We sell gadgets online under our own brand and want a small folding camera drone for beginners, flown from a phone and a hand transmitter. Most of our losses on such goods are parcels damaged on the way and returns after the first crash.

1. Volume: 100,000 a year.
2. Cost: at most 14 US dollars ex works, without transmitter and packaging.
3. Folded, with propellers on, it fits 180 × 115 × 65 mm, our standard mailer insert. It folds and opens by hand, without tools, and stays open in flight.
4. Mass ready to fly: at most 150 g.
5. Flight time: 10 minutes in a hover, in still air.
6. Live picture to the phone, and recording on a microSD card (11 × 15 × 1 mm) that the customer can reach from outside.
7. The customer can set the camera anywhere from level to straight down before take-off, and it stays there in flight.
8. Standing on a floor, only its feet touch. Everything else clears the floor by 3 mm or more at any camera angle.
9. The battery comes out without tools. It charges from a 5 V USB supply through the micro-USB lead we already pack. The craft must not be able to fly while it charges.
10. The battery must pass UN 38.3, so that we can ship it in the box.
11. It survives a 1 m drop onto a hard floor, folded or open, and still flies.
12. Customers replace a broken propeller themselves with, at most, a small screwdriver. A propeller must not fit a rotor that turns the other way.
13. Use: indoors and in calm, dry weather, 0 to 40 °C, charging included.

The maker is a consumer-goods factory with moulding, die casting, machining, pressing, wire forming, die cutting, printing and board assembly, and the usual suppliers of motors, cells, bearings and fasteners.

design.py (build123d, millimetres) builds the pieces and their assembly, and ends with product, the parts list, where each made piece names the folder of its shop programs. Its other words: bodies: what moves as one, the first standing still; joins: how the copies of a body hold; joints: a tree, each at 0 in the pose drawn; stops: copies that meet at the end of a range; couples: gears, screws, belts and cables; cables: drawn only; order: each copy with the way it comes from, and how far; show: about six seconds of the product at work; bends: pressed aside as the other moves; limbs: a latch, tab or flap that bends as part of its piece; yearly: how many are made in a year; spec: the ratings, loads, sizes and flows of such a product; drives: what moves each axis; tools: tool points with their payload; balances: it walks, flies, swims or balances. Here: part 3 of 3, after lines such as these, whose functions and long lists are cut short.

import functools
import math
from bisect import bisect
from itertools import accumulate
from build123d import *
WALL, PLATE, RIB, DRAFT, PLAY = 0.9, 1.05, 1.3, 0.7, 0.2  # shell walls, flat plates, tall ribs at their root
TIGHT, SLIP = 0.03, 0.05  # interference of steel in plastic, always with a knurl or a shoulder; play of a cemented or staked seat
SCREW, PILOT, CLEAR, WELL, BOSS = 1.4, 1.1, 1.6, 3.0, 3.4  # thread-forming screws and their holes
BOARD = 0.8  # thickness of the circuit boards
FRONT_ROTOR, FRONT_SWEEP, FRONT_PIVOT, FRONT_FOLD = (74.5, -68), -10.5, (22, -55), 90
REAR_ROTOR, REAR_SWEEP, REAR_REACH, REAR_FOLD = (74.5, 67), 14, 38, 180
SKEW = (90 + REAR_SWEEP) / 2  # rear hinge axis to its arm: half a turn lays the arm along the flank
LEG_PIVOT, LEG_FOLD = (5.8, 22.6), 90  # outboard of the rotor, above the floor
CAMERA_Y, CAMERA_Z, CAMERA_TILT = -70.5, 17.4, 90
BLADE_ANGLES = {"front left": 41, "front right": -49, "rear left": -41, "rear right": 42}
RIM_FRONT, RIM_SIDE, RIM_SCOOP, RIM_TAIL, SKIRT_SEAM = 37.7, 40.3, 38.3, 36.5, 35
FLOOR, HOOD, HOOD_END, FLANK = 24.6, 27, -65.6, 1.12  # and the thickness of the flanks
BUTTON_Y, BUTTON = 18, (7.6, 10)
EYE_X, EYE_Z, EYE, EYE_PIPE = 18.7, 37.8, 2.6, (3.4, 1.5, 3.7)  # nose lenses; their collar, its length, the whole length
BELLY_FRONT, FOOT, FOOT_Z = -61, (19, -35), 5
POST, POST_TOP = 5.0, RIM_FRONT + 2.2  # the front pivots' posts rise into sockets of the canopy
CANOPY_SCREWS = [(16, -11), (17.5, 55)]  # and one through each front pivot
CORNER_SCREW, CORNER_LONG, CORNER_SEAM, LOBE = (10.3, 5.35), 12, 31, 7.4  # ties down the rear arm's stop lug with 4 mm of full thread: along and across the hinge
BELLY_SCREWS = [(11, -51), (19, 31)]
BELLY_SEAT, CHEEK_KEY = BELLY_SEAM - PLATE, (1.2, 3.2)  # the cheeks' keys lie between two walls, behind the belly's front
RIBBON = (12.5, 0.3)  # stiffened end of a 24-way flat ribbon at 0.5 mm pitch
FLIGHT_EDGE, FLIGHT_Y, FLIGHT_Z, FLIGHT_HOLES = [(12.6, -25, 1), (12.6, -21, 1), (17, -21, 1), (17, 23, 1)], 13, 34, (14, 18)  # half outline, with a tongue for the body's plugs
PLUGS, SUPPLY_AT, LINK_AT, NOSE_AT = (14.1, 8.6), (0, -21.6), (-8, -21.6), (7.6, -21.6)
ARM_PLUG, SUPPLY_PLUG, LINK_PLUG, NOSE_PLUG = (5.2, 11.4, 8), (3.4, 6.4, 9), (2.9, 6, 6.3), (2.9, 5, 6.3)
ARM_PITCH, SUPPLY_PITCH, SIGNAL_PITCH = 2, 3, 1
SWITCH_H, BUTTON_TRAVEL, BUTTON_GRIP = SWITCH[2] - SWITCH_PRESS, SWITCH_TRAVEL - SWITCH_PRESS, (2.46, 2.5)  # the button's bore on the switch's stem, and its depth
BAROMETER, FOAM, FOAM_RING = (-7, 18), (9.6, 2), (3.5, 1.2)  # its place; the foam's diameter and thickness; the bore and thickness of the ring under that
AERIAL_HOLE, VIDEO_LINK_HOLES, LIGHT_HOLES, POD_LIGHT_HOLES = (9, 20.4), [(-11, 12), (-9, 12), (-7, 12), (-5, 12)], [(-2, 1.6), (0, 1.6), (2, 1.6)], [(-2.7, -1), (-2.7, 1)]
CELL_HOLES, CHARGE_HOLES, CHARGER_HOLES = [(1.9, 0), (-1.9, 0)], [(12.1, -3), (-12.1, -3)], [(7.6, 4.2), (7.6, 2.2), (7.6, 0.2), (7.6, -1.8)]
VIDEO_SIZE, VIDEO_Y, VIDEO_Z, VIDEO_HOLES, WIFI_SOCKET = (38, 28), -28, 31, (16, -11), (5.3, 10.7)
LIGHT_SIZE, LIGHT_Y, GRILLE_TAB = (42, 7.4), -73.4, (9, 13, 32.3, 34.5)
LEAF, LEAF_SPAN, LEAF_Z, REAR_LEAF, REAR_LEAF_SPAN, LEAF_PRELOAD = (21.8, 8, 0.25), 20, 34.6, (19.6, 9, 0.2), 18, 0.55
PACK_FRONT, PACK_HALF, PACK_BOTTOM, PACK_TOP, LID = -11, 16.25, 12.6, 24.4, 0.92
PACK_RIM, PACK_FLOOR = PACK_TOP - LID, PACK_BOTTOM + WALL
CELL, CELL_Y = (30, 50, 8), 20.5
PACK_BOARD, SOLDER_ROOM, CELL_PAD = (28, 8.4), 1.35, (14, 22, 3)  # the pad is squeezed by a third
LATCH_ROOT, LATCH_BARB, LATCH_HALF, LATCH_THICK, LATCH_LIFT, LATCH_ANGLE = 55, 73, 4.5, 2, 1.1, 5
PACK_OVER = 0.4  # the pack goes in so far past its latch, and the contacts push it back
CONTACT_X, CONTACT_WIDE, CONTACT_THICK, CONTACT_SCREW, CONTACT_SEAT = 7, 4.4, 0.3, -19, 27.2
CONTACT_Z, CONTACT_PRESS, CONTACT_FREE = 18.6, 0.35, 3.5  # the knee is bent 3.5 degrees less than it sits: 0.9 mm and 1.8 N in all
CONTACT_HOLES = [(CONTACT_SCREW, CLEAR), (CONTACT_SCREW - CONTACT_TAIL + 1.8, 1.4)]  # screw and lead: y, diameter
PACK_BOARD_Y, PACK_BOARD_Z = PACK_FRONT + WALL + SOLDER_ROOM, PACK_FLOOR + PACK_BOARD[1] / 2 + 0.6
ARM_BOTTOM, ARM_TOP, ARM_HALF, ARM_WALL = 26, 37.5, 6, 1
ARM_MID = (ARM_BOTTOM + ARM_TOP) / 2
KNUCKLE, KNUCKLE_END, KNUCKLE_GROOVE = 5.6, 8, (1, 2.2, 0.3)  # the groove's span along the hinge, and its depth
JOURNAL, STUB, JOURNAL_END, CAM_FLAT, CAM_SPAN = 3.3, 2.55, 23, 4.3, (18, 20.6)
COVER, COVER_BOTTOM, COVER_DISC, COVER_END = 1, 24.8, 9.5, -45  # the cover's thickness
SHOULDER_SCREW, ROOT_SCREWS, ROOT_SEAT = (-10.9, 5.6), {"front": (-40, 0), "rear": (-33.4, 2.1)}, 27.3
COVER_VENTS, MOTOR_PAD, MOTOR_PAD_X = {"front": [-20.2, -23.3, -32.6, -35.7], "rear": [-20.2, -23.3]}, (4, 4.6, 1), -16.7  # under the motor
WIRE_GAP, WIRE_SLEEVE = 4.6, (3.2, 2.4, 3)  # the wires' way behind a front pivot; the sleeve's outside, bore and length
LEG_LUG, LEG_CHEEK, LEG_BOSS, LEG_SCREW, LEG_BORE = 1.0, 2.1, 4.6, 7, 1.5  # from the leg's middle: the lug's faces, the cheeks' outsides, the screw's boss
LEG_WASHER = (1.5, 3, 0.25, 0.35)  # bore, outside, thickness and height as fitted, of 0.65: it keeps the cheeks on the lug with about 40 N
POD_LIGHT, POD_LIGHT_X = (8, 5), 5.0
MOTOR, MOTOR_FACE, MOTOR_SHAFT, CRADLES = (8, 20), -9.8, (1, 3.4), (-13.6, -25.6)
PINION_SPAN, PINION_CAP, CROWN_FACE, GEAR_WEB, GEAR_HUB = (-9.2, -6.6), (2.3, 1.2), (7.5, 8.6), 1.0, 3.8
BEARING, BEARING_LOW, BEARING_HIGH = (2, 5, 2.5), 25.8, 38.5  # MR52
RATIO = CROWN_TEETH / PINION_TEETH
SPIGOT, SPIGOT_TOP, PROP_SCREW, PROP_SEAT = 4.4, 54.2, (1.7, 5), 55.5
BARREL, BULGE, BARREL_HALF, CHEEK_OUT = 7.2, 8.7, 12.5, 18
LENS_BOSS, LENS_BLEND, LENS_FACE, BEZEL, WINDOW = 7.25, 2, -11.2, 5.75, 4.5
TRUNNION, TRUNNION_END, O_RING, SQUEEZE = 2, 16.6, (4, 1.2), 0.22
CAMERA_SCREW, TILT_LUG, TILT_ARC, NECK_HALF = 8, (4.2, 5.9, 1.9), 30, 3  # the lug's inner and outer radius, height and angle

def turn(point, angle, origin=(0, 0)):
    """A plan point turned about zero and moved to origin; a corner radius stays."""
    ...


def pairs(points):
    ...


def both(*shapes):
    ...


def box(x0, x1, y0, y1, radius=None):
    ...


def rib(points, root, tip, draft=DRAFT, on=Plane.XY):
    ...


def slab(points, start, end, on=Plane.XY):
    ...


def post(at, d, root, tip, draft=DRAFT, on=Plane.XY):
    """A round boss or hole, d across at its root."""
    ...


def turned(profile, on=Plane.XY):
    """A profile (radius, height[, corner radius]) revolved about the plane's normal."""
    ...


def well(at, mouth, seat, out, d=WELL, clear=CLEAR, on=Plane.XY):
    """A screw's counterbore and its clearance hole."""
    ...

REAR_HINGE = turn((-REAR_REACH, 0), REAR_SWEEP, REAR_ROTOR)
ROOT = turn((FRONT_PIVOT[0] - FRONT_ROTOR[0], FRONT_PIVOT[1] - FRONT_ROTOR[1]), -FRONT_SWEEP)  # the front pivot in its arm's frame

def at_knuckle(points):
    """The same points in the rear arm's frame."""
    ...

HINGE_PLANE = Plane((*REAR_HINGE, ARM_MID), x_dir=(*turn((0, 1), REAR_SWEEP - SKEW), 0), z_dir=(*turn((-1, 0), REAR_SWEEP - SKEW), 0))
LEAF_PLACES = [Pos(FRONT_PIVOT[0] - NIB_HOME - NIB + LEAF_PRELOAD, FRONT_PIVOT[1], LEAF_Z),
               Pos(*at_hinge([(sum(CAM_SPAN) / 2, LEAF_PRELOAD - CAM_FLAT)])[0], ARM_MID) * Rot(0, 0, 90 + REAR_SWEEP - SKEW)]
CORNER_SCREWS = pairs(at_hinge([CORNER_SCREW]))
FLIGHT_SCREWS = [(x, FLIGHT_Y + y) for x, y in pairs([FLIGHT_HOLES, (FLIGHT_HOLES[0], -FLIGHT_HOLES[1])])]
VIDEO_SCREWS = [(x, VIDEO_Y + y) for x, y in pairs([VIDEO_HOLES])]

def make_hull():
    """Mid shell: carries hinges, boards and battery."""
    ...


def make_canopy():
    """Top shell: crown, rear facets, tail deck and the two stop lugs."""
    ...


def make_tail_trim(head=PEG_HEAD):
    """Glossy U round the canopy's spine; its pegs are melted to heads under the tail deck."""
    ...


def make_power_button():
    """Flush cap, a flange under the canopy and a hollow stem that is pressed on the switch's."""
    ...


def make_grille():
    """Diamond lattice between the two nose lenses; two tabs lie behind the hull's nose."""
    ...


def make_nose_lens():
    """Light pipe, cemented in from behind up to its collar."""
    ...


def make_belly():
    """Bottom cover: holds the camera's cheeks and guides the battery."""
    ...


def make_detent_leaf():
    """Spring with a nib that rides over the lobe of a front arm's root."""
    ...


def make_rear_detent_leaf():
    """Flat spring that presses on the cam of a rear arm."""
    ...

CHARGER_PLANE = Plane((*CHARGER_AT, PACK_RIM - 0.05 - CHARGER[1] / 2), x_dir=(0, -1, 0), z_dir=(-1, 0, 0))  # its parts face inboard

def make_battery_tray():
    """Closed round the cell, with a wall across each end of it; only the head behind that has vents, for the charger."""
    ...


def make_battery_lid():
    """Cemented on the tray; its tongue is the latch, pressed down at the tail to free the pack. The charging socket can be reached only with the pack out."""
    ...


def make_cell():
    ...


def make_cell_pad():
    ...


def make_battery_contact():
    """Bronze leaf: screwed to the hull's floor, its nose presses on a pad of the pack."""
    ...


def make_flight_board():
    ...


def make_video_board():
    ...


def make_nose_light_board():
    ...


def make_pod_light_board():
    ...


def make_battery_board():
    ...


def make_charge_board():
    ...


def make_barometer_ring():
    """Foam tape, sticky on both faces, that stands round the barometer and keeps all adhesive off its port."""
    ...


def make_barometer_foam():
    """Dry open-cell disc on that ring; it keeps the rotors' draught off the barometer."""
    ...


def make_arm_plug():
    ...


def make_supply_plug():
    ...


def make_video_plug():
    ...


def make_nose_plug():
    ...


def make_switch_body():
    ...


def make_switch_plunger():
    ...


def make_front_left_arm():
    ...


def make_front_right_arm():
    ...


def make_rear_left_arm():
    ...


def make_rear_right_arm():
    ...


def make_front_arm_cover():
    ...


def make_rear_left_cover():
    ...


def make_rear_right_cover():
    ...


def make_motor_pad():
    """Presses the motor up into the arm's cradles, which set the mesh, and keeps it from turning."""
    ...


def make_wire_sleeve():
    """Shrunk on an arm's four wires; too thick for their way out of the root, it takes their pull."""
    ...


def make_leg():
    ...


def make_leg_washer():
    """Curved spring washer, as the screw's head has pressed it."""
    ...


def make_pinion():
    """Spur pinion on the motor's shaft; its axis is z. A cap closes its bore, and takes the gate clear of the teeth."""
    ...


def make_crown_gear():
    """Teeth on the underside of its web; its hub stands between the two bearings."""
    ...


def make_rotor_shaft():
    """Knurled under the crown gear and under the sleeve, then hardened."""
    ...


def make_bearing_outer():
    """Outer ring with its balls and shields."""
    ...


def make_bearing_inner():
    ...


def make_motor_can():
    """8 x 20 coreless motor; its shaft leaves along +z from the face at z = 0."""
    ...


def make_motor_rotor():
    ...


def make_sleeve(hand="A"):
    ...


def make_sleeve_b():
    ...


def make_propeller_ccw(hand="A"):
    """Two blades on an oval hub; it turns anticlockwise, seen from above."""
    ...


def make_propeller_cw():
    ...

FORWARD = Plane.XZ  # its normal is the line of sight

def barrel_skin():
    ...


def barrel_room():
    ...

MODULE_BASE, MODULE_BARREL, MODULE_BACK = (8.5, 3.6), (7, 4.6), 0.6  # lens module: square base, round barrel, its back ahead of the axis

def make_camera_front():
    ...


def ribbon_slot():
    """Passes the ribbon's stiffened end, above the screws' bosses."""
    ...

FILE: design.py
def make_camera_back():
    with BuildPart() as back:
        add(barrel_skin() & slab(box(-20, 20, 0, 20), -20, 20))
        add(barrel_room().cut(*[post(at, POST + 0.1, -9, 0, on=FORWARD) for at in pairs([(CAMERA_SCREW, 0)])]), mode=Mode.SUBTRACT)
        add(both(rib(box(2, 3.35, -3, 0.6), -BULGE + 0.75, MODULE_BACK - 0.05, on=FORWARD)))  # behind the module
        add([well(at, -10, -1.2, 1, on=FORWARD) for at in pairs([(CAMERA_SCREW, 0)])], mode=Mode.SUBTRACT)
        add(ribbon_slot(), mode=Mode.SUBTRACT)
    return back.part


def make_bezel():
    face, out = -LENS_FACE, BEZEL - SLIP / 2
    with BuildPart() as bezel:
        add(turned([(WINDOW + 0.35, face - 2.2), (out - 0.2, face - 2.2), (out, face - 1.9), (out, face - 0.1, 0.3), (WINDOW + 0.3, face - 0.1), (WINDOW - 0.1, face - 0.6), (WINDOW - 0.1, face - 1.2), (WINDOW + 0.35, face - 1.2)], FORWARD))
    return bezel.part


def make_window():
    with BuildPart() as window:
        with BuildSketch(FORWARD.offset(-LENS_FACE - 2.2)):
            Circle(WINDOW + 0.25)
        extrude(amount=1)
    return window.part


def make_lens_module():
    with BuildPart() as module:
        with BuildSketch(FORWARD.offset(MODULE_BACK)):
            Rectangle(MODULE_BASE[0], MODULE_BASE[0])
        extrude(amount=MODULE_BASE[1])
        seat = MODULE_BACK + MODULE_BASE[1]
        add(turned([(0, seat), (MODULE_BARREL[0] / 2, seat), (MODULE_BARREL[0] / 2, seat + MODULE_BARREL[1]), (2.4, seat + MODULE_BARREL[1]), (1.4, seat + MODULE_BARREL[1] - 0.8), (0, seat + MODULE_BARREL[1] - 0.5)], FORWARD))
    return module.part


def make_cheek():
    """Round bearing cup beside the barrel; the hull's hook snaps into its neck, and neck and key lie in a slot of the belly."""
    inner, floor, wall = BARREL_HALF + PLAY, CHEEK_OUT - PLATE, BELLY_FRONT - CAMERA_Y
    gland, bore = O_RING[0] / 2 + (1 - SQUEEZE) * O_RING[1], TRUNNION + PLAY / 2
    with BuildPart() as cheek:
        add(turned([(0, inner), (BARREL, inner), (BARREL - 0.1, CHEEK_OUT, 0.5), (0, CHEEK_OUT)], Plane.YZ))
        add(rib(box(3, wall + CHEEK_KEY[1] + 1.4, -NECK_HALF, NECK_HALF), inner, CHEEK_OUT - 0.1, on=Plane.YZ))
        add(rib(box(wall + CHEEK_KEY[0], wall + CHEEK_KEY[1], -NECK_HALF + 0.05, NECK_HALF - 0.05), inner, inner - 1.6, on=Plane.YZ))  # key
        add(rib(box(BARREL + 0.1, wall + 0.1, -NECK_HALF + 1.2, NECK_HALF - 1.2), inner, floor - 0.1, on=Plane.YZ), mode=Mode.SUBTRACT)
        add(rib(box(wall + CHEEK_KEY[0] + 0.1, wall + CHEEK_KEY[1], -NECK_HALF + 1.2, NECK_HALF - 1.2), CHEEK_OUT, inner + 1.1, on=Plane.YZ), mode=Mode.SUBTRACT)
        add(turned([(gland + PLATE, inner), (BARREL - WALL, inner), (BARREL - WALL - 0.09, floor), (gland + PLATE + 0.08, floor)], Plane.YZ), mode=Mode.SUBTRACT)
        add(turned([(0, inner), (gland + 0.15, inner), (gland, inner + 0.2), (gland, inner + 1.6), (bore, inner + 1.6), (bore, floor), (0, floor)], Plane.YZ), mode=Mode.SUBTRACT)
        stops = [box(0, 1.2, 3.5, 6.6), [turn(p, CAMERA_TILT + TILT_ARC) for p in box(-1.2, 0, 3.5, 6.6)]]
        add([rib(stop, CHEEK_OUT - 0.7, inner + 0.1, 0.55, Plane.YZ) for stop in stops])
    return cheek.part


def make_o_ring():
    with BuildPart() as ring:
        Torus((O_RING[0] + O_RING[1]) / 2, O_RING[1] / 2)
    return ring.part


def tapping_screw(d, length):
    """Pan head on z = 0 with its cross recess, the shank toward -z."""
    head, high = 0.95 * d, 0.83 * d
    with BuildPart() as screw:
        add(turned([(0, -length), (0.15, -length), (d / 2, -length + 0.8 * d), (d / 2, 0), (head, 0), (head, 0.5 * high), (0.7 * head, high), (0, high)]))
        add([rib(box(-0.55 * d, 0.55 * d, -0.13 * d, 0.13 * d), high, 0.35 * high, 6).rotate(Axis.Z, angle) for angle in (0, 90)], mode=Mode.SUBTRACT)
    return screw.part


def make_short_screw():
    return tapping_screw(SCREW, 4)


def make_long_screw():
    return tapping_screw(SCREW, 5)


def make_leg_screw():
    return tapping_screw(SCREW, LEG_SCREW)


def make_corner_screw():
    return tapping_screw(SCREW, CORNER_LONG)


def make_propeller_screw():
    return tapping_screw(*PROP_SCREW)


# ================================================================ assembly
CORNERS = ["front left", "front right", "rear left", "rear right"]
SIDES = [1, -1, 1, -1]
SPIN = [1, -1, -1, 1]  # diagonal rotors turn the same way
ARMS = [Pos(side * x, y) * Rot(0, 0, sweep if side > 0 else 180 - sweep) for (x, y), sweep in ((FRONT_ROTOR, FRONT_SWEEP), (REAR_ROTOR, REAR_SWEEP)) for side in (1, -1)]
ROTORS = [Pos(arm.position) * Rot(0, 0, BLADE_ANGLES[corner]) for arm, corner in zip(ARMS, CORNERS)]
CAMERA = Pos(0, CAMERA_Y, CAMERA_Z)
ALONG_ARM, UPWARD, FACING_FORWARD = Rot(0, 90, 0), Rot(180, 0, 0), Rot(90, 0, 0)
FLIGHT_TOP = FLIGHT_Z + BOARD
POD_LIGHTS = [arm * Location(Plane((POD_LIGHT_X, 0, COVER_BOTTOM + COVER + POD_LIGHT[1] / 2), x_dir=(0, way, 0), z_dir=(1, 0, 0))) for arm, way in zip(ARMS, (-1, 1, 1, -1))]
SLEEVE_SPOTS = [((ROOT[0] + 4.9, ROOT[1] + 3, 28.4), -28), ((*at_knuckle([(KNUCKLE_END - 4.1, 0)])[0], 31.3), -SKEW)]  # in a left arm: middle, heading
WIRE_SLEEVES = [arm * Pos(x, side * y, z) * Rot(0, 0, side * angle) for k, (arm, side) in enumerate(zip(ARMS, SIDES)) for (x, y, z), angle in [SLEEVE_SPOTS[k // 2]]]
BODY_PLUGS = [Pos(x, FLIGHT_Y + y, FLIGHT_TOP) * Rot(0, 0, -90) for x, y in (SUPPLY_AT, LINK_AT, NOSE_AT)]
LEG_WASHERS = [arm * Pos(LEG_PIVOT[0], -LEG_CHEEK, LEG_PIVOT[1]) * FACING_FORWARD for arm in ARMS]
PLUG_PLACES = [(side * PLUGS[0], FLIGHT_Y + way * PLUGS[1]) for way in (-1, 1) for side in (1, -1)]
LEAVES = [LEAF_PLACES[0], Pos(-LEAF_PLACES[0].position.X, LEAF_PLACES[0].position.Y, LEAF_Z) * Rot(0, 0, 180),
          LEAF_PLACES[1], Pos(-LEAF_PLACES[1].position.X, LEAF_PLACES[1].position.Y, ARM_MID) * Rot(0, 0, 90 - REAR_SWEEP + SKEW)]
SHORT_SCREWS = ([arm * Pos(SHOULDER_SCREW[0], side * SHOULDER_SCREW[1], ARM_BOTTOM) * UPWARD for arm in ARMS for side in (1, -1)]
                + [Pos(*at, FLIGHT_TOP) for at in FLIGHT_SCREWS] + [Pos(*at, VIDEO_Z + BOARD) for at in VIDEO_SCREWS]
                + [Pos(x, CONTACT_SCREW, CONTACT_SEAT + CONTACT_THICK) for x in (CONTACT_X, -CONTACT_X)])
LONG_SCREWS = ([arm * Pos(ROOT_SCREWS[corner.split()[0]][0], side * ROOT_SCREWS[corner.split()[0]][1], ROOT_SEAT) * UPWARD for arm, corner, side in zip(ARMS, CORNERS, SIDES)]
               + [Pos(*at, POST_TOP - 1.2) * UPWARD for at in pairs([FRONT_PIVOT])] + [Pos(*at, RIM_TAIL - 1.2) * UPWARD for at in pairs(CANOPY_SCREWS)]
               + [Pos(*at, BELLY_SEAT) * UPWARD for at in pairs(BELLY_SCREWS)] + [CAMERA * Pos(x, 1.2, 0) * Rot(-90, 0, 0) for x in (CAMERA_SCREW, -CAMERA_SCREW)])

if __name__ == "__main__":
    front_cover, motor_pad, leg, leg_screw, pod_light = make_front_arm_cover(), make_motor_pad(), make_leg(), make_leg_screw(), make_pod_light_board()
    can, motor_rotor, pinion, crown_gear, shaft, sleeve = make_motor_can(), make_motor_rotor(), make_pinion(), make_crown_gear(), make_rotor_shaft(), make_sleeve()
    outer_ring, inner_ring, ccw, cw = make_bearing_outer(), make_bearing_inner(), make_propeller_ccw(), make_propeller_cw()
    nose_lens, leaf, contact, plug, cheek, o_ring = make_nose_lens(), make_detent_leaf(), make_battery_contact(), make_arm_plug(), make_cheek(), make_o_ring()
    rear_leaf, leg_washer, sleeve_b = make_rear_detent_leaf(), make_leg_washer(), make_sleeve_b()
    short_screw, long_screw, corner_screw, wire_sleeve = make_short_screw(), make_long_screw(), make_corner_screw(), make_wire_sleeve()
    right_hand_screw, left_hand_screw = make_propeller_screw(), make_propeller_screw()
    assembly = Compound(children=[
        Location() * make_hull(),  # Hull-1
        Location() * make_canopy(),  # Canopy-1
        Location() * make_belly(),  # Belly cover-1
        Location() * make_tail_trim(),  # Tail trim-1
        Location() * make_grille(),  # Grille-1
        *[Pos(x, LIGHT_Y - BOARD - 1.05, EYE_Z) * FACING_FORWARD * nose_lens for x in (EYE_X, -EYE_X)],  # Nose lens
        Location() * make_power_button(),  # Power button-1
        *[place * leaf for place in LEAVES[:2]],  # Detent leaf
        *[place * rear_leaf for place in LEAVES[2:]],  # Rear detent leaf
        Pos(0, FLIGHT_Y, FLIGHT_Z) * make_flight_board(),  # Flight board-1
        Pos(0, VIDEO_Y, VIDEO_Z) * make_video_board(),  # Video board-1
        Pos(0, LIGHT_Y, EYE_Z) * FACING_FORWARD * make_nose_light_board(),  # Nose light board-1
        *[Pos(*at, FLIGHT_TOP) * plug for at in PLUG_PLACES],  # Arm plug
        BODY_PLUGS[0] * make_supply_plug(),  # Supply plug-1
        BODY_PLUGS[1] * make_video_plug(),  # Video plug-1

        BODY_PLUGS[2] * make_nose_plug(),  # Nose plug-1
        Pos(0, BUTTON_Y, FLIGHT_TOP) * make_switch_body(),  # Power switch-1
        Pos(0, BUTTON_Y, FLIGHT_TOP) * make_switch_plunger(),  # Switch plunger-1
        Pos(BAROMETER[0], FLIGHT_Y + BAROMETER[1], FLIGHT_TOP) * make_barometer_ring(),  # Barometer ring-1
        Pos(BAROMETER[0], FLIGHT_Y + BAROMETER[1], FLIGHT_TOP + FOAM_RING[1]) * make_barometer_foam(),  # Barometer foam-1
        *[Pos(x, 0, 0) * contact for x in (CONTACT_X, -CONTACT_X)],  # Battery contact
        Location() * make_battery_tray(),  # Battery tray-1
        Location() * make_battery_lid(),  # Battery lid-1
        Pos(0, CELL_Y, PACK_FLOOR) * make_cell(),  # Cell-1
        Pos(0, CELL_Y, PACK_RIM - CELL_PAD[2]) * make_cell_pad(),  # Cell pad-1
        Pos(0, PACK_BOARD_Y, PACK_BOARD_Z) * Rot(-90, 0, 0) * make_battery_board(),  # Battery board-1
        Location(CHARGER_PLANE) * make_charge_board(),  # Charge board-1
        CAMERA * make_camera_front(),  # Camera front-1
        CAMERA * make_camera_back(),  # Camera back-1
        CAMERA * make_bezel(),  # Lens bezel-1
        CAMERA * make_window(),  # Lens window-1
        CAMERA * make_lens_module(),  # Lens module-1
        *[CAMERA * Rot(0, angle, 0) * cheek for angle in (0, 180)],  # Camera cheek
        *[CAMERA * Pos(side * (BARREL_HALF + 1.15), 0, 0) * ALONG_ARM * o_ring for side in (1, -1)],  # O-ring
        ARMS[0] * make_front_left_arm(),  # Front left arm-1
        ARMS[1] * make_front_right_arm(),  # Front right arm-1
        ARMS[2] * make_rear_left_arm(),  # Rear left arm-1
        ARMS[3] * make_rear_right_arm(),  # Rear right arm-1
        *[arm * front_cover for arm in ARMS[:2]],  # Front arm cover
        ARMS[2] * make_rear_left_cover(),  # Rear left cover-1
        ARMS[3] * make_rear_right_cover(),  # Rear right cover-1
        *[arm * Pos(MOTOR_PAD_X, 0, ARM_BOTTOM + COVER) * motor_pad for arm in ARMS],  # Motor pad
        *[place * wire_sleeve for place in WIRE_SLEEVES],  # Wire sleeve
        *[arm * leg for arm in ARMS],  # Leg
        *[place * leg_washer for place in LEG_WASHERS],  # Leg washer
        *[place * Pos(0, 0, LEG_WASHER[3]) * leg_screw for place in LEG_WASHERS],  # Leg screw
        *[place * pod_light for place in POD_LIGHTS],  # Pod light board
        *[arm * Pos(MOTOR_FACE, 0, ARM_MID) * ALONG_ARM * can for arm in ARMS],  # Motor
        *[arm * Pos(MOTOR_FACE, 0, ARM_MID) * ALONG_ARM * motor_rotor for arm in ARMS],  # Motor rotor
        *[arm * Pos(PINION_SPAN[0], 0, ARM_MID) * ALONG_ARM * pinion for arm in ARMS],  # Pinion
        *[arm * crown_gear for arm in ARMS],  # Crown gear
        *[arm * shaft for arm in ARMS],  # Rotor shaft
        *[arm * Pos(0, 0, z) * outer_ring for z in (BEARING_HIGH, BEARING_LOW) for arm in ARMS],  # Bearing outer ring
        *[arm * Pos(0, 0, z) * inner_ring for z in (BEARING_HIGH, BEARING_LOW) for arm in ARMS],  # Bearing inner ring
        *[ROTORS[k] * sleeve for k in (0, 3)],  # Propeller sleeve
        *[ROTORS[k] * sleeve_b for k in (1, 2)],  # Propeller sleeve B
        *[ROTORS[k] * ccw for k in (0, 3)],  # Propeller A
        *[ROTORS[k] * cw for k in (1, 2)],  # Propeller B
        *[ROTORS[k] * Pos(0, 0, PROP_SEAT) * right_hand_screw for k in (0, 3)],  # Propeller screw A
        *[ROTORS[k] * Pos(0, 0, PROP_SEAT) * left_hand_screw for k in (1, 2)],  # Propeller screw B
        *[Pos(*at, FLOOR) * UPWARD * corner_screw for at in CORNER_SCREWS],  # Corner screw
        *[place * short_screw for place in SHORT_SCREWS],  # Short screw
        *[place * long_screw for place in LONG_SCREWS],  # Long screw
    ])


# ================================================================ product
def made(name, material="ABS", finish="#2b2b2e plastic", **more):
    return {name: {"folder": name.lower().replace(" ", "_"), "material": material, "finish": finish, **more}}


def threaded(d, length):
    return {"bought": f"TAPPING {d}x{length}", "finish": "blackened steel"}


GLOSS = "#1b1b1d plastic"
MOTOR_NAME = "coreless brushed DC motor 8 x 20, 3.7 V 1.7 A 35000 rpm, knurled 1 mm shaft"  # two wound for each direction, listed as one
BEARING_NAME = "ball bearing MR52ZZ 2 x 5 x 2.5"
SWITCH_NAME = "long-travel tactile switch 4.5 x 4.5 x 7, 2.5 mm stem, 2.5 N, 0.7 mm travel"
PIECES = {
    **{key: value for name in ("Hull", "Canopy", "Belly cover", "Grille", "Power button", "Battery tray", "Battery lid", "Camera front", "Camera back", "Camera cheek", "Front left arm",
                               "Front right arm", "Rear left arm", "Rear right arm", "Front arm cover", "Rear left cover", "Rear right cover", "Leg", "Propeller sleeve",
                               "Propeller sleeve B") for key, value in made(name).items()},
    **made("Tail trim", finish="#808287 plastic", set=True), **made("Lens bezel", finish=GLOSS),
    **made("Nose lens", "PC", "clear"), **made("Lens window", "acrylic", "clear"),
    **made("Propeller A", "PP"), **made("Propeller B", "PP"),
    **made("Pinion", "acetal (POM)", "white plastic"), **made("Crown gear", "PA6", "white plastic"),
    **made("Rotor shaft", "stainless steel 420, hardened", "stainless steel"),
    **{key: value for name in ("Detent leaf", "Rear detent leaf") for key, value in made(name, "stainless spring steel 301", "stainless steel", flexible=True).items()},
    **made("Battery contact", "phosphor bronze", "gold", flexible=True),
    **made("Cell pad", "foam", "black foam"), **made("Barometer ring", "foam", "black foam"), **made("Barometer foam", "foam", "grey foam"), **made("Motor pad", "rubber", "black rubber"),
    **{key: value for name in ("Flight board", "Video board", "Battery board", "Charge board") for key, value in made(name, "FR4", "green").items()},
    **made("Nose light board", "FR4", "black"), **made("Pod light board", "FR4", "black"),
    "Motor": {"bought": MOTOR_NAME, "material": "steel", "finish": "nickel", "grams": 4.2},
    "Motor rotor": {"bought": MOTOR_NAME, "material": "steel", "finish": "steel", "grams": 0.12},
    "Bearing outer ring": {"bought": BEARING_NAME, "material": "steel", "finish": "steel", "grams": 0.13},
    "Bearing inner ring": {"bought": BEARING_NAME, "material": "steel", "finish": "steel", "grams": 0.06},
    "Cell": {"bought": "lithium polymer pouch cell 803050, 3.7 V 1100 mAh 25C, with thermistor", "material": "aluminium", "finish": "aluminium", "grams": 21},
    "Lens module": {"bought": "camera module OV2640, 8.5 x 8.5, with 24-way ribbon", "material": "glass", "finish": "#1f6f86 plastic", "grams": 0.6},
    "Arm plug": {"bought": "Molex Micro-Lock Plus upright header with its plug, 4 ways at 2 mm, 4.7 A", "material": "PA6", "finish": "white plastic", "grams": 0.35},
    "Supply plug": {"bought": "keyed two-pole battery plug with its upright socket, 1 mm round pins, 9 A", "material": "PA6", "finish": "white plastic", "grams": 0.4},
    "Video plug": {"bought": "JST SH header BM04B-SRSS-TB with plug SHR-04V-S, 1 A", "material": "PA6", "finish": "white plastic", "grams": 0.1},
    "Nose plug": {"bought": "JST SH header BM03B-SRSS-TB with plug SHR-03V-S, 1 A", "material": "PA6", "finish": "white plastic", "grams": 0.08},
    "Leg washer": {"bought": "curved spring washer DIN 137 A, 1.5 x 3 x 0.25, captive on its screw", "material": "spring steel", "finish": "blackened steel", "grams": 0.01, "flexible": True},
    "Power switch": {"bought": SWITCH_NAME, "material": "PA6", "finish": "steel", "grams": 0.1},
    "Switch plunger": {"bought": SWITCH_NAME, "material": "PA6", "finish": "black plastic", "grams": 0.03},
    "Wire sleeve": {"bought": "heat-shrink sleeve 4.8 x 3 with adhesive lining", "material": "HDPE", "finish": "black plastic", "grams": 0.01},
    "O-ring": {"bought": "ORING 4x1.2", "material": "rubber NBR", "finish": "black rubber"},
    "Short screw": threaded(SCREW, 4), "Long screw": threaded(SCREW, 5), "Leg screw": threaded(SCREW, LEG_SCREW), "Corner screw": threaded(SCREW, CORNER_LONG),
    # Each propeller's screw has the hand that its drag tightens.
    "Propeller screw A": threaded(*PROP_SCREW),
    "Propeller screw B": {"bought": "left-hand thread-forming pan screw 1.7 x 5", "material": "steel", "finish": "blackened steel",
                          "threads": [{"male": True, "d": PROP_SCREW[0], "pitch": -0.64, "from": [0, 0, 0], "to": [0, 0, -PROP_SCREW[1]]}]},
}

UP, DOWN, AHEAD, ASTERN = [0, 0, 1], [0, 0, -1], [0, -1, 0], [0, 1, 0]
ARM_NAMES = [f"{corner.capitalize()} arm-1" for corner in CORNERS]
COVER_NAMES = ["Front arm cover-1", "Front arm cover-2", "Rear left cover-1", "Rear right cover-1"]
PROPELLER_NAMES = ["Propeller A-1", "Propeller B-1", "Propeller B-2", "Propeller A-2"]
SLEEVE_NAMES = [name.replace("Propeller", "Propeller sleeve").replace(" A", "") for name in PROPELLER_NAMES]
LEAF_NAMES = ["Detent leaf-1", "Detent leaf-2", "Rear detent leaf-1", "Rear detent leaf-2"]
PLUG_NAMES = [*(f"Arm plug-{n}" for n in range(1, 5)), "Supply plug-1", "Video plug-1", "Nose plug-1"]
PROP_SCREW_NAMES = [name.replace("Propeller", "Propeller screw") for name in PROPELLER_NAMES]
IN_LINE = [(arm.orientation.Z - BLADE_ANGLES[corner] + 90) % 180 - 90 for arm, corner in zip(ARMS, CORNERS)]  # turns a propeller along its arm
MOTOR_TORQUE, MOTOR_STALL, MOTOR_RPM, MESH = 0.0011, 0.003, 35000, 0.88  # N m, N m, loaded, efficiency of the gears


def copies(name, *numbers):
    return [f"{name}-{n}" for n in numbers]


def spot(place, *point):
    return [round(v, 3) for v in (place * Pos(*point)).position]


def heading(place, *way):
    return [round(v, 5) for v in (place * Pos(*way)).position - place.position]


def put(names, way=None, travel=None):
    return {"put": [names] if isinstance(names, str) else names, **({"from": way, "travel": travel} if way else {})}


def cable(d, colour, *stations):
    """A wire through stations (body, point[, heading]); where no heading is given it runs on from neighbour to neighbour."""
    points, through = [Vector(station[1]) for station in stations], []
    for k, station in enumerate(stations):
        legs = [(b - a).normalized() for a, b in zip(points[max(k - 1, 0):k + 2], points[max(k - 1, 0) + 1:k + 2])]
        way = Vector(station[2]) if len(station) > 2 else sum(legs, Vector())
        through.append([station[0], [round(v, 2) for v in points[k]], [round(v, 3) for v in way.normalized()]])
    return {"d": d, "finish": f"{colour} plastic", "through": through}


def arm_wires(k):
    """Motor plus and minus, light plus and minus: along the arm, through the sleeve, out of the root, round a slack loop and down into its plug."""
    arm, side, name, (plug_x, plug_y) = ARMS[k], SIDES[k], f"{CORNERS[k]} arm", PLUG_PLACES[k]
    on_arm = lambda x, y, z: (name, spot(arm, x, side * y, z))
    inboard, rear, flank, wires = heading(arm, -1, 0, 0), MOTOR_FACE - MOTOR[1], 1 if k < 2 else -1, []
    for n, colour in enumerate(("red", "blue", "white", "black") if SPIN[k] < 0 else ("white", "black", "red", "blue")):
        across, level = (0.5, -0.5)[n % 2], (0.5, -0.5)[n // 2]  # its place in the bundle
        if n < 2:
            way = [(*on_arm(rear, 2 * across + flank, ARM_MID), inboard)]
        else:
            y, z = (flank * 3.05, 27.4) if across * side * flank < 0 else (flank * 3.65, 27.8)
            way = [(name, spot(POD_LIGHTS[k], *POD_LIGHT_HOLES[n % 2], 0), inboard), on_arm(0, y + flank * 1.4, z + 0.4), on_arm(-7, y, z + 0.1), (*on_arm(-12, y, z), inboard), (*on_arm(rear + 3, y, z), inboard)]
        in_sleeve = (name, spot(WIRE_SLEEVES[k], 0, side * across, level), heading(WIRE_SLEEVES[k], -1, 0, 0))
        if k < 2:
            stacked = 28.4 + 1.7 * level + 0.85 * across  # one above the other, behind the pivot
            way += [on_arm(ROOT_SCREWS["front"][0], 3.1 + across, 29.8 + 1.6 * level), on_arm(-44.4, 3.7 + across, 28.8 + 1.2 * level), in_sleeve,
                    *[on_arm(*turn(p, -FRONT_SWEEP, ROOT), stacked) for p in ((0, WIRE_GAP), (-4.4, WIRE_GAP - 0.6))]]
            inside = [(11, -51.6 + across, 29 + level), (5.5 + across, -52.6, 33 + level), (4.5 + across, -46, 38.5 + level), (7 + across, -30, 41 + level), (7 + across, -12, 44 + level)]
        else:
            way += [on_arm(*at_knuckle([(-0.8, across + 0.3)])[0], 31 + level), in_sleeve, on_arm(*at_knuckle([(JOURNAL_END - 1, across)])[0], 31.3 + level)]
            inside = [(16.4 - level, 73.2 + across, 34 + level), (15.4 + level, 71.8 + across, 37.8), (12.6 - across, 66.5, 40 + level), (6.5 - across, 50, 42.5 + level), (6.5 - across, 34, 45.5 + level)]
        pin = plug_y + side * (n - 1.5) * ARM_PITCH
        way += [("body", (side * x, y, z)) for x, y, z in inside]
        way += [("body", (side * 9.6, pin - (1.5 if k < 2 else -1.5), 47.5)), ("body", (plug_x, pin, FLIGHT_TOP + ARM_PLUG[2]), DOWN)]
        wires.append(cable(0.8 if n < 2 else 0.6, colour, *way))
    return wires


bodies = {"body": [], "button": ["Power button-1", "Switch plunger-1"],
          "camera": ["Camera front-1", "Camera back-1", "Lens bezel-1", "Lens window-1", "Lens module-1", *copies("Long screw", 15, 16)],
          "battery": ["Battery tray-1", "Battery lid-1", "Cell-1", "Cell pad-1", "Battery board-1", "Charge board-1"]}
# Glue is solvent cement between plastics, hot melt under the pod lights, and their own adhesive on the cell's pad, the motors' pads and the barometer's ring.
joins = [["Tail trim-1", "Canopy-1", "stake"], ["Lens bezel-1", "Camera front-1", "glue"], ["Battery lid-1", "Battery tray-1", "glue"], ["Cell pad-1", "Cell-1", "glue"],
         ["Power switch-1", "Flight board-1", "solder"], ["Power button-1", "Switch plunger-1", "press"], ["Barometer ring-1", "Flight board-1", "glue"], ["Barometer foam-1", "Barometer ring-1", "glue"],
         *[[lens, "Grille-1", "glue"] for lens in copies("Nose lens", 1, 2)], *[[cheek_n, "Hull-1", "snap"] for cheek_n in copies("Camera cheek", 1, 2)],
         *[[plug, "Flight board-1", "solder"] for plug in PLUG_NAMES]]  # only the header is soldered and the plug pulls out of it, drawn as one
joints = [{"name": "camera tilt", "type": "hinge", "on": "body", "moves": "camera", "at": [0, CAMERA_Y, CAMERA_Z], "axis": [1, 0, 0], "range": [0, CAMERA_TILT], "holds_by": ["O-ring-1", "Camera front-1"]},
          {"name": "power button", "type": "slide", "on": "body", "moves": "button", "at": [0, BUTTON_Y, FLIGHT_TOP], "axis": DOWN, "range": [0, BUTTON_TRAVEL], "holds_by": ["Switch plunger-1", "Power switch-1"]},
          {"name": "battery", "type": "slide", "on": "body", "moves": "battery", "at": [0, CELL_Y, CONTACT_Z], "axis": ASTERN, "range": [-PACK_OVER, 90], "comes_out": True,
           "after": {"battery latch": LATCH_ANGLE}, "holds_by": ["battery latch", "Hull-1"]}]
stops = [*[{"joint": "camera tilt", "at": at, "between": ["Camera front-1", "Camera cheek-1"]} for at in (0, CAMERA_TILT)],
         {"joint": "power button", "at": 0, "between": ["Power button-1", "Canopy-1"]}, {"joint": "power button", "at": BUTTON_TRAVEL, "between": ["Switch plunger-1", "Power switch-1"]},
         {"joint": "battery", "at": -PACK_OVER, "between": ["Battery tray-1", "Belly cover-1"]}]
couples, drives, groups = [], [], []
for k, (corner, arm, side) in enumerate(zip(CORNERS, ARMS, SIDES)):
    n, shell, cover, sleeve_n, outboard = k + 1, ARM_NAMES[k], COVER_NAMES[k], SLEEVE_NAMES[k], heading(arm, 1, 0, 0)
    pad, relief, motor, armature, pinion_n, gear, spindle, leg_n, washer, pivot, light = (f"{name}-{n}" for name in (
        "Motor pad", "Wire sleeve", "Motor", "Motor rotor", "Pinion", "Crown gear", "Rotor shaft", "Leg", "Leg washer", "Leg screw", "Pod light board"))
    outer, inner, screws = copies("Bearing outer ring", n, n + 4), copies("Bearing inner ring", n, n + 4), [*copies("Short screw", 2 * n - 1, 2 * n), f"Long screw-{n}"]
    bodies |= {f"{corner} arm": [shell, cover, pad, relief, motor, light, *outer, *screws], f"{corner} leg": [leg_n, washer, pivot], f"{corner} motor": [armature, pinion_n],
               f"{corner} rotor": [spindle, gear, sleeve_n, PROPELLER_NAMES[k], PROP_SCREW_NAMES[k], *inner]}
    joins += [[pad, cover, "glue"], [light, cover, "glue"], [pinion_n, armature, "press"], [gear, spindle, "press"], [sleeve_n, spindle, "press"],
              [outer[0], shell, "press"], [outer[1], cover, "press"],
              *[[ring, spindle, "press"] for ring in inner]]  # the inner rings are a push fit, with the gear's hub between them
    if k < 2:
        hinge = {"at": [side * FRONT_PIVOT[0], FRONT_PIVOT[1], ARM_MID], "axis": [0, 0, side], "range": [0, FRONT_FOLD], "after": {f"{corner} rotor": IN_LINE[k]}}
    else:
        hinge = {"at": [side * REAR_HINGE[0], REAR_HINGE[1], ARM_MID], "axis": [HINGE_PLANE.z_dir.X, side * HINGE_PLANE.z_dir.Y, 0], "range": [0, REAR_FOLD],
                 "after": {f"{corner} rotor": IN_LINE[k], f"{corner} leg": LEG_FOLD}, "lifted": True}
    joints += [{"name": f"{corner} arm", "type": "hinge", "on": "body", "moves": f"{corner} arm", "holds_by": [LEAF_NAMES[k], shell], **hinge},
               {"name": f"{corner} leg", "type": "hinge", "on": f"{corner} arm", "moves": f"{corner} leg", "at": spot(arm, LEG_PIVOT[0], 0, LEG_PIVOT[1]), "axis": heading(arm, 0, 1, 0),
                "range": [0, LEG_FOLD], "holds_by": [leg_n, cover], "lifted": True},
               {"name": f"{corner} rotor", "type": "hinge", "on": f"{corner} arm", "moves": f"{corner} rotor", "at": spot(arm, 0, 0, BEARING_HIGH), "axis": UP},
               {"name": f"{corner} motor", "type": "hinge", "on": f"{corner} arm", "moves": f"{corner} motor", "at": spot(arm, MOTOR_FACE, 0, ARM_MID), "axis": outboard}]
    stops += [{"joint": f"{corner} arm", "at": at, "between": [shell, "Hull-1" if k < 2 else "Canopy-1"]} for at in hinge["range"]]
    stops += [{"joint": f"{corner} leg", "at": at, "between": [leg_n, cover]} for at in (0, LEG_FOLD)]
    couples.append({"follows": f"{corner} motor", "drive": f"{corner} rotor", "ratio": RATIO, "between": [pinion_n, gear]})
    drives.append({"joint": f"{corner} rotor", "by": [motor, armature], "rated": round(MOTOR_TORQUE * RATIO * MESH, 4), "peak": round(MOTOR_STALL * RATIO * MESH, 4), "speed": round(6 * MOTOR_RPM / RATIO), "brake": False})
    groups += [{"group": f"{corner} shaft", "steps": [put(spindle), put(gear, UP, 22)]},
               {"group": f"{corner} motor", "steps": [put([motor, armature]), put(pinion_n, outboard, 5)]},
               {"group": f"{corner} leg screw", "steps": [put(pivot), put(washer, heading(arm, 0, 1, 0), 8)]},
               {"group": f"{corner} cover", "steps": [put(cover), put([outer[1], inner[1]], UP, 8), put(light, UP, 8), put(pad, UP, 5), put(leg_n, DOWN, 8),
                                                      put(f"@{corner} leg screw", heading(arm, 0, -1, 0), 14)]},
               {"group": f"{corner} arm", "steps": [put(shell), put([outer[0], inner[0]], DOWN, 18), put(f"@{corner} shaft", DOWN, 24), put(f"@{corner} motor", DOWN, 14), put(relief, DOWN, 9),
                                                    put(f"@{corner} cover", DOWN, 8), put(screws, DOWN, 10), put(sleeve_n, UP, 8)]}]

order = [
    *groups,
    {"group": "flight board", "steps": [put("Flight board-1"), put(["Power switch-1", "Switch plunger-1"], UP, 5), put(PLUG_NAMES, UP, 5), put("Barometer ring-1", UP, 5), put("Barometer foam-1", UP, 5)]},
    {"group": "grille", "steps": [put("Grille-1"), put(copies("Nose lens", 1, 2), ASTERN, 6)]},
    {"group": "canopy", "steps": [put("Canopy-1"), put("Tail trim-1", UP, 16)]},
    {"group": "camera", "steps": [put("Camera front-1"), put("Lens window-1", AHEAD, 5), put("Lens bezel-1", AHEAD, 5), put("Lens module-1", ASTERN, 12), put("Camera back-1", ASTERN, 4),
                                  put(copies("Long screw", 15, 16), ASTERN, 14), put("O-ring-1", [1, 0, 0], 5), put("O-ring-2", [-1, 0, 0], 5), put("Camera cheek-1", [1, 0, 0], 7), put("Camera cheek-2", [-1, 0, 0], 7)]},
    # The cell and its two boards are wired to each other on the bench, and go into the tray together.
    {"group": "battery", "steps": [put("Battery tray-1"), put(["Battery board-1", "Cell-1", "Charge board-1"], UP, 14), put("Cell pad-1", UP, 4), put("Battery lid-1", UP, 4)]},
    # Contacts, video board and nose light board come with their leads and plugs on; nothing is soldered in the hull.
    put("Hull-1"), put(copies("Battery contact", 1, 2), UP, 26), put(copies("Short screw", 15, 16), UP, 20),
    put("Video board-1", UP, 12), put(copies("Short screw", 13, 14), UP, 14), put("@flight board", UP, 10), put(copies("Short screw", 9, 10, 11, 12), UP, 14),
    put("@grille", UP, 10), put("Nose light board-1", UP, 10), put(LEAF_NAMES, UP, 14),  # greased
    *[put(f"@{corner} arm", UP, 45) for corner in CORNERS],
    put("@camera", DOWN, 16),  # its ribbon is plugged in while the canopy is still off
    put("Power button-1", UP, 5), put("@canopy", UP, 22), put(copies("Long screw", *range(5, 11)), DOWN, 30), put(copies("Corner screw", 1, 2), DOWN, 16),
    put("Belly cover-1", DOWN, 16), put(copies("Long screw", *range(11, 15)), DOWN, 22), put("@battery", ASTERN, 90),
    put(PROPELLER_NAMES, UP, 6), put(PROP_SCREW_NAMES, UP, 9),
]

# Rails. Pack: one lithium cell, 3.7 V, 5 A in a hover, through the battery board's 10 A fuse and cut-off, the two contacts, two 22 AWG leads and the 9 A plug J5
#   to the flight board. It feeds the four motors (1.7 A each and 4.6 A stalled: plugs J1 to J4 ways 1 and 2, 4.7 A; low-side transistors Q1 to Q4; 3 A flyback diodes)
#   and the pod lights (Q5, ways 3 and 4). The controller reads each motor's current at its own shunt (R21 to R24). It holds their sum to 8 A,
#   and cuts all four when one has drawn over 3 A for 0.2 s: a blocked motor warms by 2 K.
# Charging, with the pack out: 5 V from its micro-USB socket; the charge board gives 0.25 A to 4.2 V, behind fuse and cut-off, while the cell's thermistor reads 0 to 45 deg C.
# Switched pack voltage, from Q6, which the button (0.4 mA) turns on and the controller holds on through Q7: the regulator, the nose lights (plug J6, three wires)
#   and the video board (0.3 A; plug J7, four wires with the serial line both ways).
# 3.0 V, 60 mA, from the flight board's regulator: controller, inertial sensor, barometer, radio with its wire aerial.
# 3.3 V, 2.8 V and 1.2 V, from the video board's regulators: Wi-Fi processor, memory card, and the lens module over its ribbon.
# There are no brakes or encoders. The button, the transmitter's stop key and the gates' pull-downs cut all four motors.
on_flight = lambda hole, z=FLIGHT_TOP: (hole[0], FLIGHT_Y + hole[1], z)
in_plug = lambda at, size, along: ("body", on_flight((at[0] + along, at[1]), FLIGHT_TOP + size[2]), DOWN)
on_charger = lambda hole: ("battery", spot(Location(CHARGER_PLANE), *hole, BOARD), [1, 0, 0])
over_cell, cell_rear = PACK_RIM - 0.9, CELL_Y + CELL[1] / 2
cables = [
    *[wire for k in range(4) for wire in arm_wires(k)],
    *[cable(1.2, colour, ("body", (side * CONTACT_X, CONTACT_HOLES[1][0], CONTACT_SEAT + 0.9), (side, 0, 0)), ("body", (side * 11.6, CONTACT_SCREW, 28.2), ASTERN), ("body", (side * 10, -13, 32.4), UP),
            ("body", (side * 9, -13.4, 43), UP), ("body", (side * 5.2, -11, 48.4)), in_plug(SUPPLY_AT, SUPPLY_PLUG, side * SUPPLY_PITCH / 2)) for side, colour in ((1, "red"), (-1, "black"))],
    *[cable(1.2, colour, ("battery", (hole[0], CELL_Y - CELL[1] / 2, PACK_BOARD_Z)), ("battery", (hole[0], PACK_BOARD_Y + BOARD, PACK_BOARD_Z))) for colour, hole in zip(("red", "black"), CELL_HOLES)],
    *[cable(0.7, colour, ("battery", (start[0], PACK_BOARD_Y + BOARD, PACK_BOARD_Z - start[1]), ASTERN), ("battery", (start[0], -1, over_cell), ASTERN), ("battery", (start[0], 30, over_cell), ASTERN),
            ("battery", (x, cell_rear - 1, over_cell), ASTERN), ("battery", (x, cell_rear + 2, over_cell), ASTERN), ("battery", (x - 2.5, 51.5, 22.5 - drop)), on_charger(end))
      for colour, start, end, x, drop in zip(("red", "black"), CHARGE_HOLES, CHARGER_HOLES, (10.8, 9.8), (0.6, 2))],
    *[cable(0.6, "yellow", ("battery", (x, cell_rear - 5, PACK_FLOOR + CELL[2] + 0.3), ASTERN), ("battery", (x, cell_rear + 2, over_cell - 0.3), ASTERN), ("battery", (x - 2.5, 51.5, 22.5 - drop)), on_charger(end))
      for end, x, drop in zip(CHARGER_HOLES[2:], (8.8, 7.8), (3.4, 4.8))],  # the thermistor's
    *[cable(0.7, colour, ("body", (start[0], VIDEO_Y + start[1], VIDEO_Z + BOARD), UP), ("body", (start[0] + 1, -15.6, 41)), ("body", (LINK_AT[0] + n - 1.5, -11.8, 44.6), ASTERN),
            in_plug(LINK_AT, LINK_PLUG, (n - 1.5) * SIGNAL_PITCH)) for n, (colour, start) in enumerate(zip(("red", "black", "yellow", "white"), VIDEO_LINK_HOLES))],
    *[cable(0.6, colour, ("body", (start[0], LIGHT_Y, EYE_Z + start[1]), ASTERN), ("body", (start[0], -55, 42)), ("body", (NOSE_AT[0] - 2 + n, -18, 44.6)), ("body", (NOSE_AT[0] + n - 1, -11.4, 44.6), ASTERN),
            in_plug(NOSE_AT, NOSE_PLUG, (n - 1) * SIGNAL_PITCH)) for n, (colour, start) in enumerate(zip(("red", "black", "green"), LIGHT_HOLES))],
    cable(0.6, "grey", ("body", on_flight(AERIAL_HOLE), UP), ("body", (AERIAL_HOLE[0] + 1, 38.5, 38.5), ASTERN), ("body", (11, 59.5, 33))),  # radio aerial, a quarter wave, open at its end
    cable(0.8, "black", ("body", (WIFI_SOCKET[0], VIDEO_Y + WIFI_SOCKET[1], VIDEO_Z + BOARD + 2.4), UP), ("body", (9, -23, 38), AHEAD), ("body", (12, -50, 43), AHEAD)),  # Wi-Fi aerial, plugged into the module, open at its end
    cable(RIBBON[1], "orange", ("camera", (0, CAMERA_Y - MODULE_BACK, CAMERA_Z + 3.6), ASTERN), ("camera", (0, CAMERA_Y + BULGE - 1, CAMERA_Z + 3.6), ASTERN), ("body", (0, BELLY_FRONT - 0.3, 23.5), UP),
          ("body", (0, -62, 27), UP), ("body", (0, -57, 36), ASTERN), ("body", (0, -50, 29), ASTERN), ("body", (0, VIDEO_Y - VIDEO_SIZE[1] / 2 + 1, VIDEO_Z + BOARD + 0.5), ASTERN)),  # the flat ribbon, with slack for the tilt, drawn as one wire
]

spin = lambda turns: {f"{corner} rotor": way * 360 * turns for corner, way in zip(CORNERS, SPIN)}
each = lambda part, angle, corners=CORNERS: {f"{corner} {part}": angle for corner in corners}
product = {
    "name": "Folding camera quadcopter",
    "yearly": 100000,
    "pieces": PIECES, "bodies": bodies, "joins": joins, "joints": joints, "stops": stops, "couples": couples, "drives": drives, "order": order, "cables": cables,
    "balances": True,
    "limbs": [{"name": "battery latch", "of": "Battery lid-1", "box": [[-LATCH_HALF, LATCH_ROOT, PACK_TOP - LATCH_THICK - 0.3], [LATCH_HALF, 81, PACK_TOP + 2]], "at": [0, LATCH_ROOT, PACK_TOP - LATCH_THICK / 2],
               "axis": [-1, 0, 0], "range": [0, LATCH_ANGLE]}],
    "bends": [*[list(pair) for pair in zip(LEAF_NAMES, ARM_NAMES)], *[[leaf_n, "Battery board-1"] for leaf_n in copies("Battery contact", 1, 2)]],
    "tools": [{"on": "Lens window-1", "at": [0, CAMERA_Y + LENS_FACE, CAMERA_Z], "payload_kg": 0}],
    "show": [{"move": {"power button": BUTTON_TRAVEL}, "seconds": 0.2}, {"move": {"power button": 0}, "seconds": 0.2}, {"light": True, "seconds": 0.2},
             {"move": {**spin(3), "camera tilt": CAMERA_TILT}, "seconds": 1.4, "steady": True}, {"move": {**spin(6), "camera tilt": 0}, "seconds": 1.4, "steady": True},
             {"move": {**{name: angle + line for (name, angle), line in zip(spin(7).items(), IN_LINE)}, **each("leg", LEG_FOLD)}, "seconds": 0.8},
             {"move": each("arm", REAR_FOLD, CORNERS[2:]), "seconds": 1.2}, {"move": each("arm", FRONT_FOLD, CORNERS[:2]), "seconds": 1}],
    "spec": {"grams": 120, "volts": 3.7, "watts": 18, "run_hours": 0.17},
}
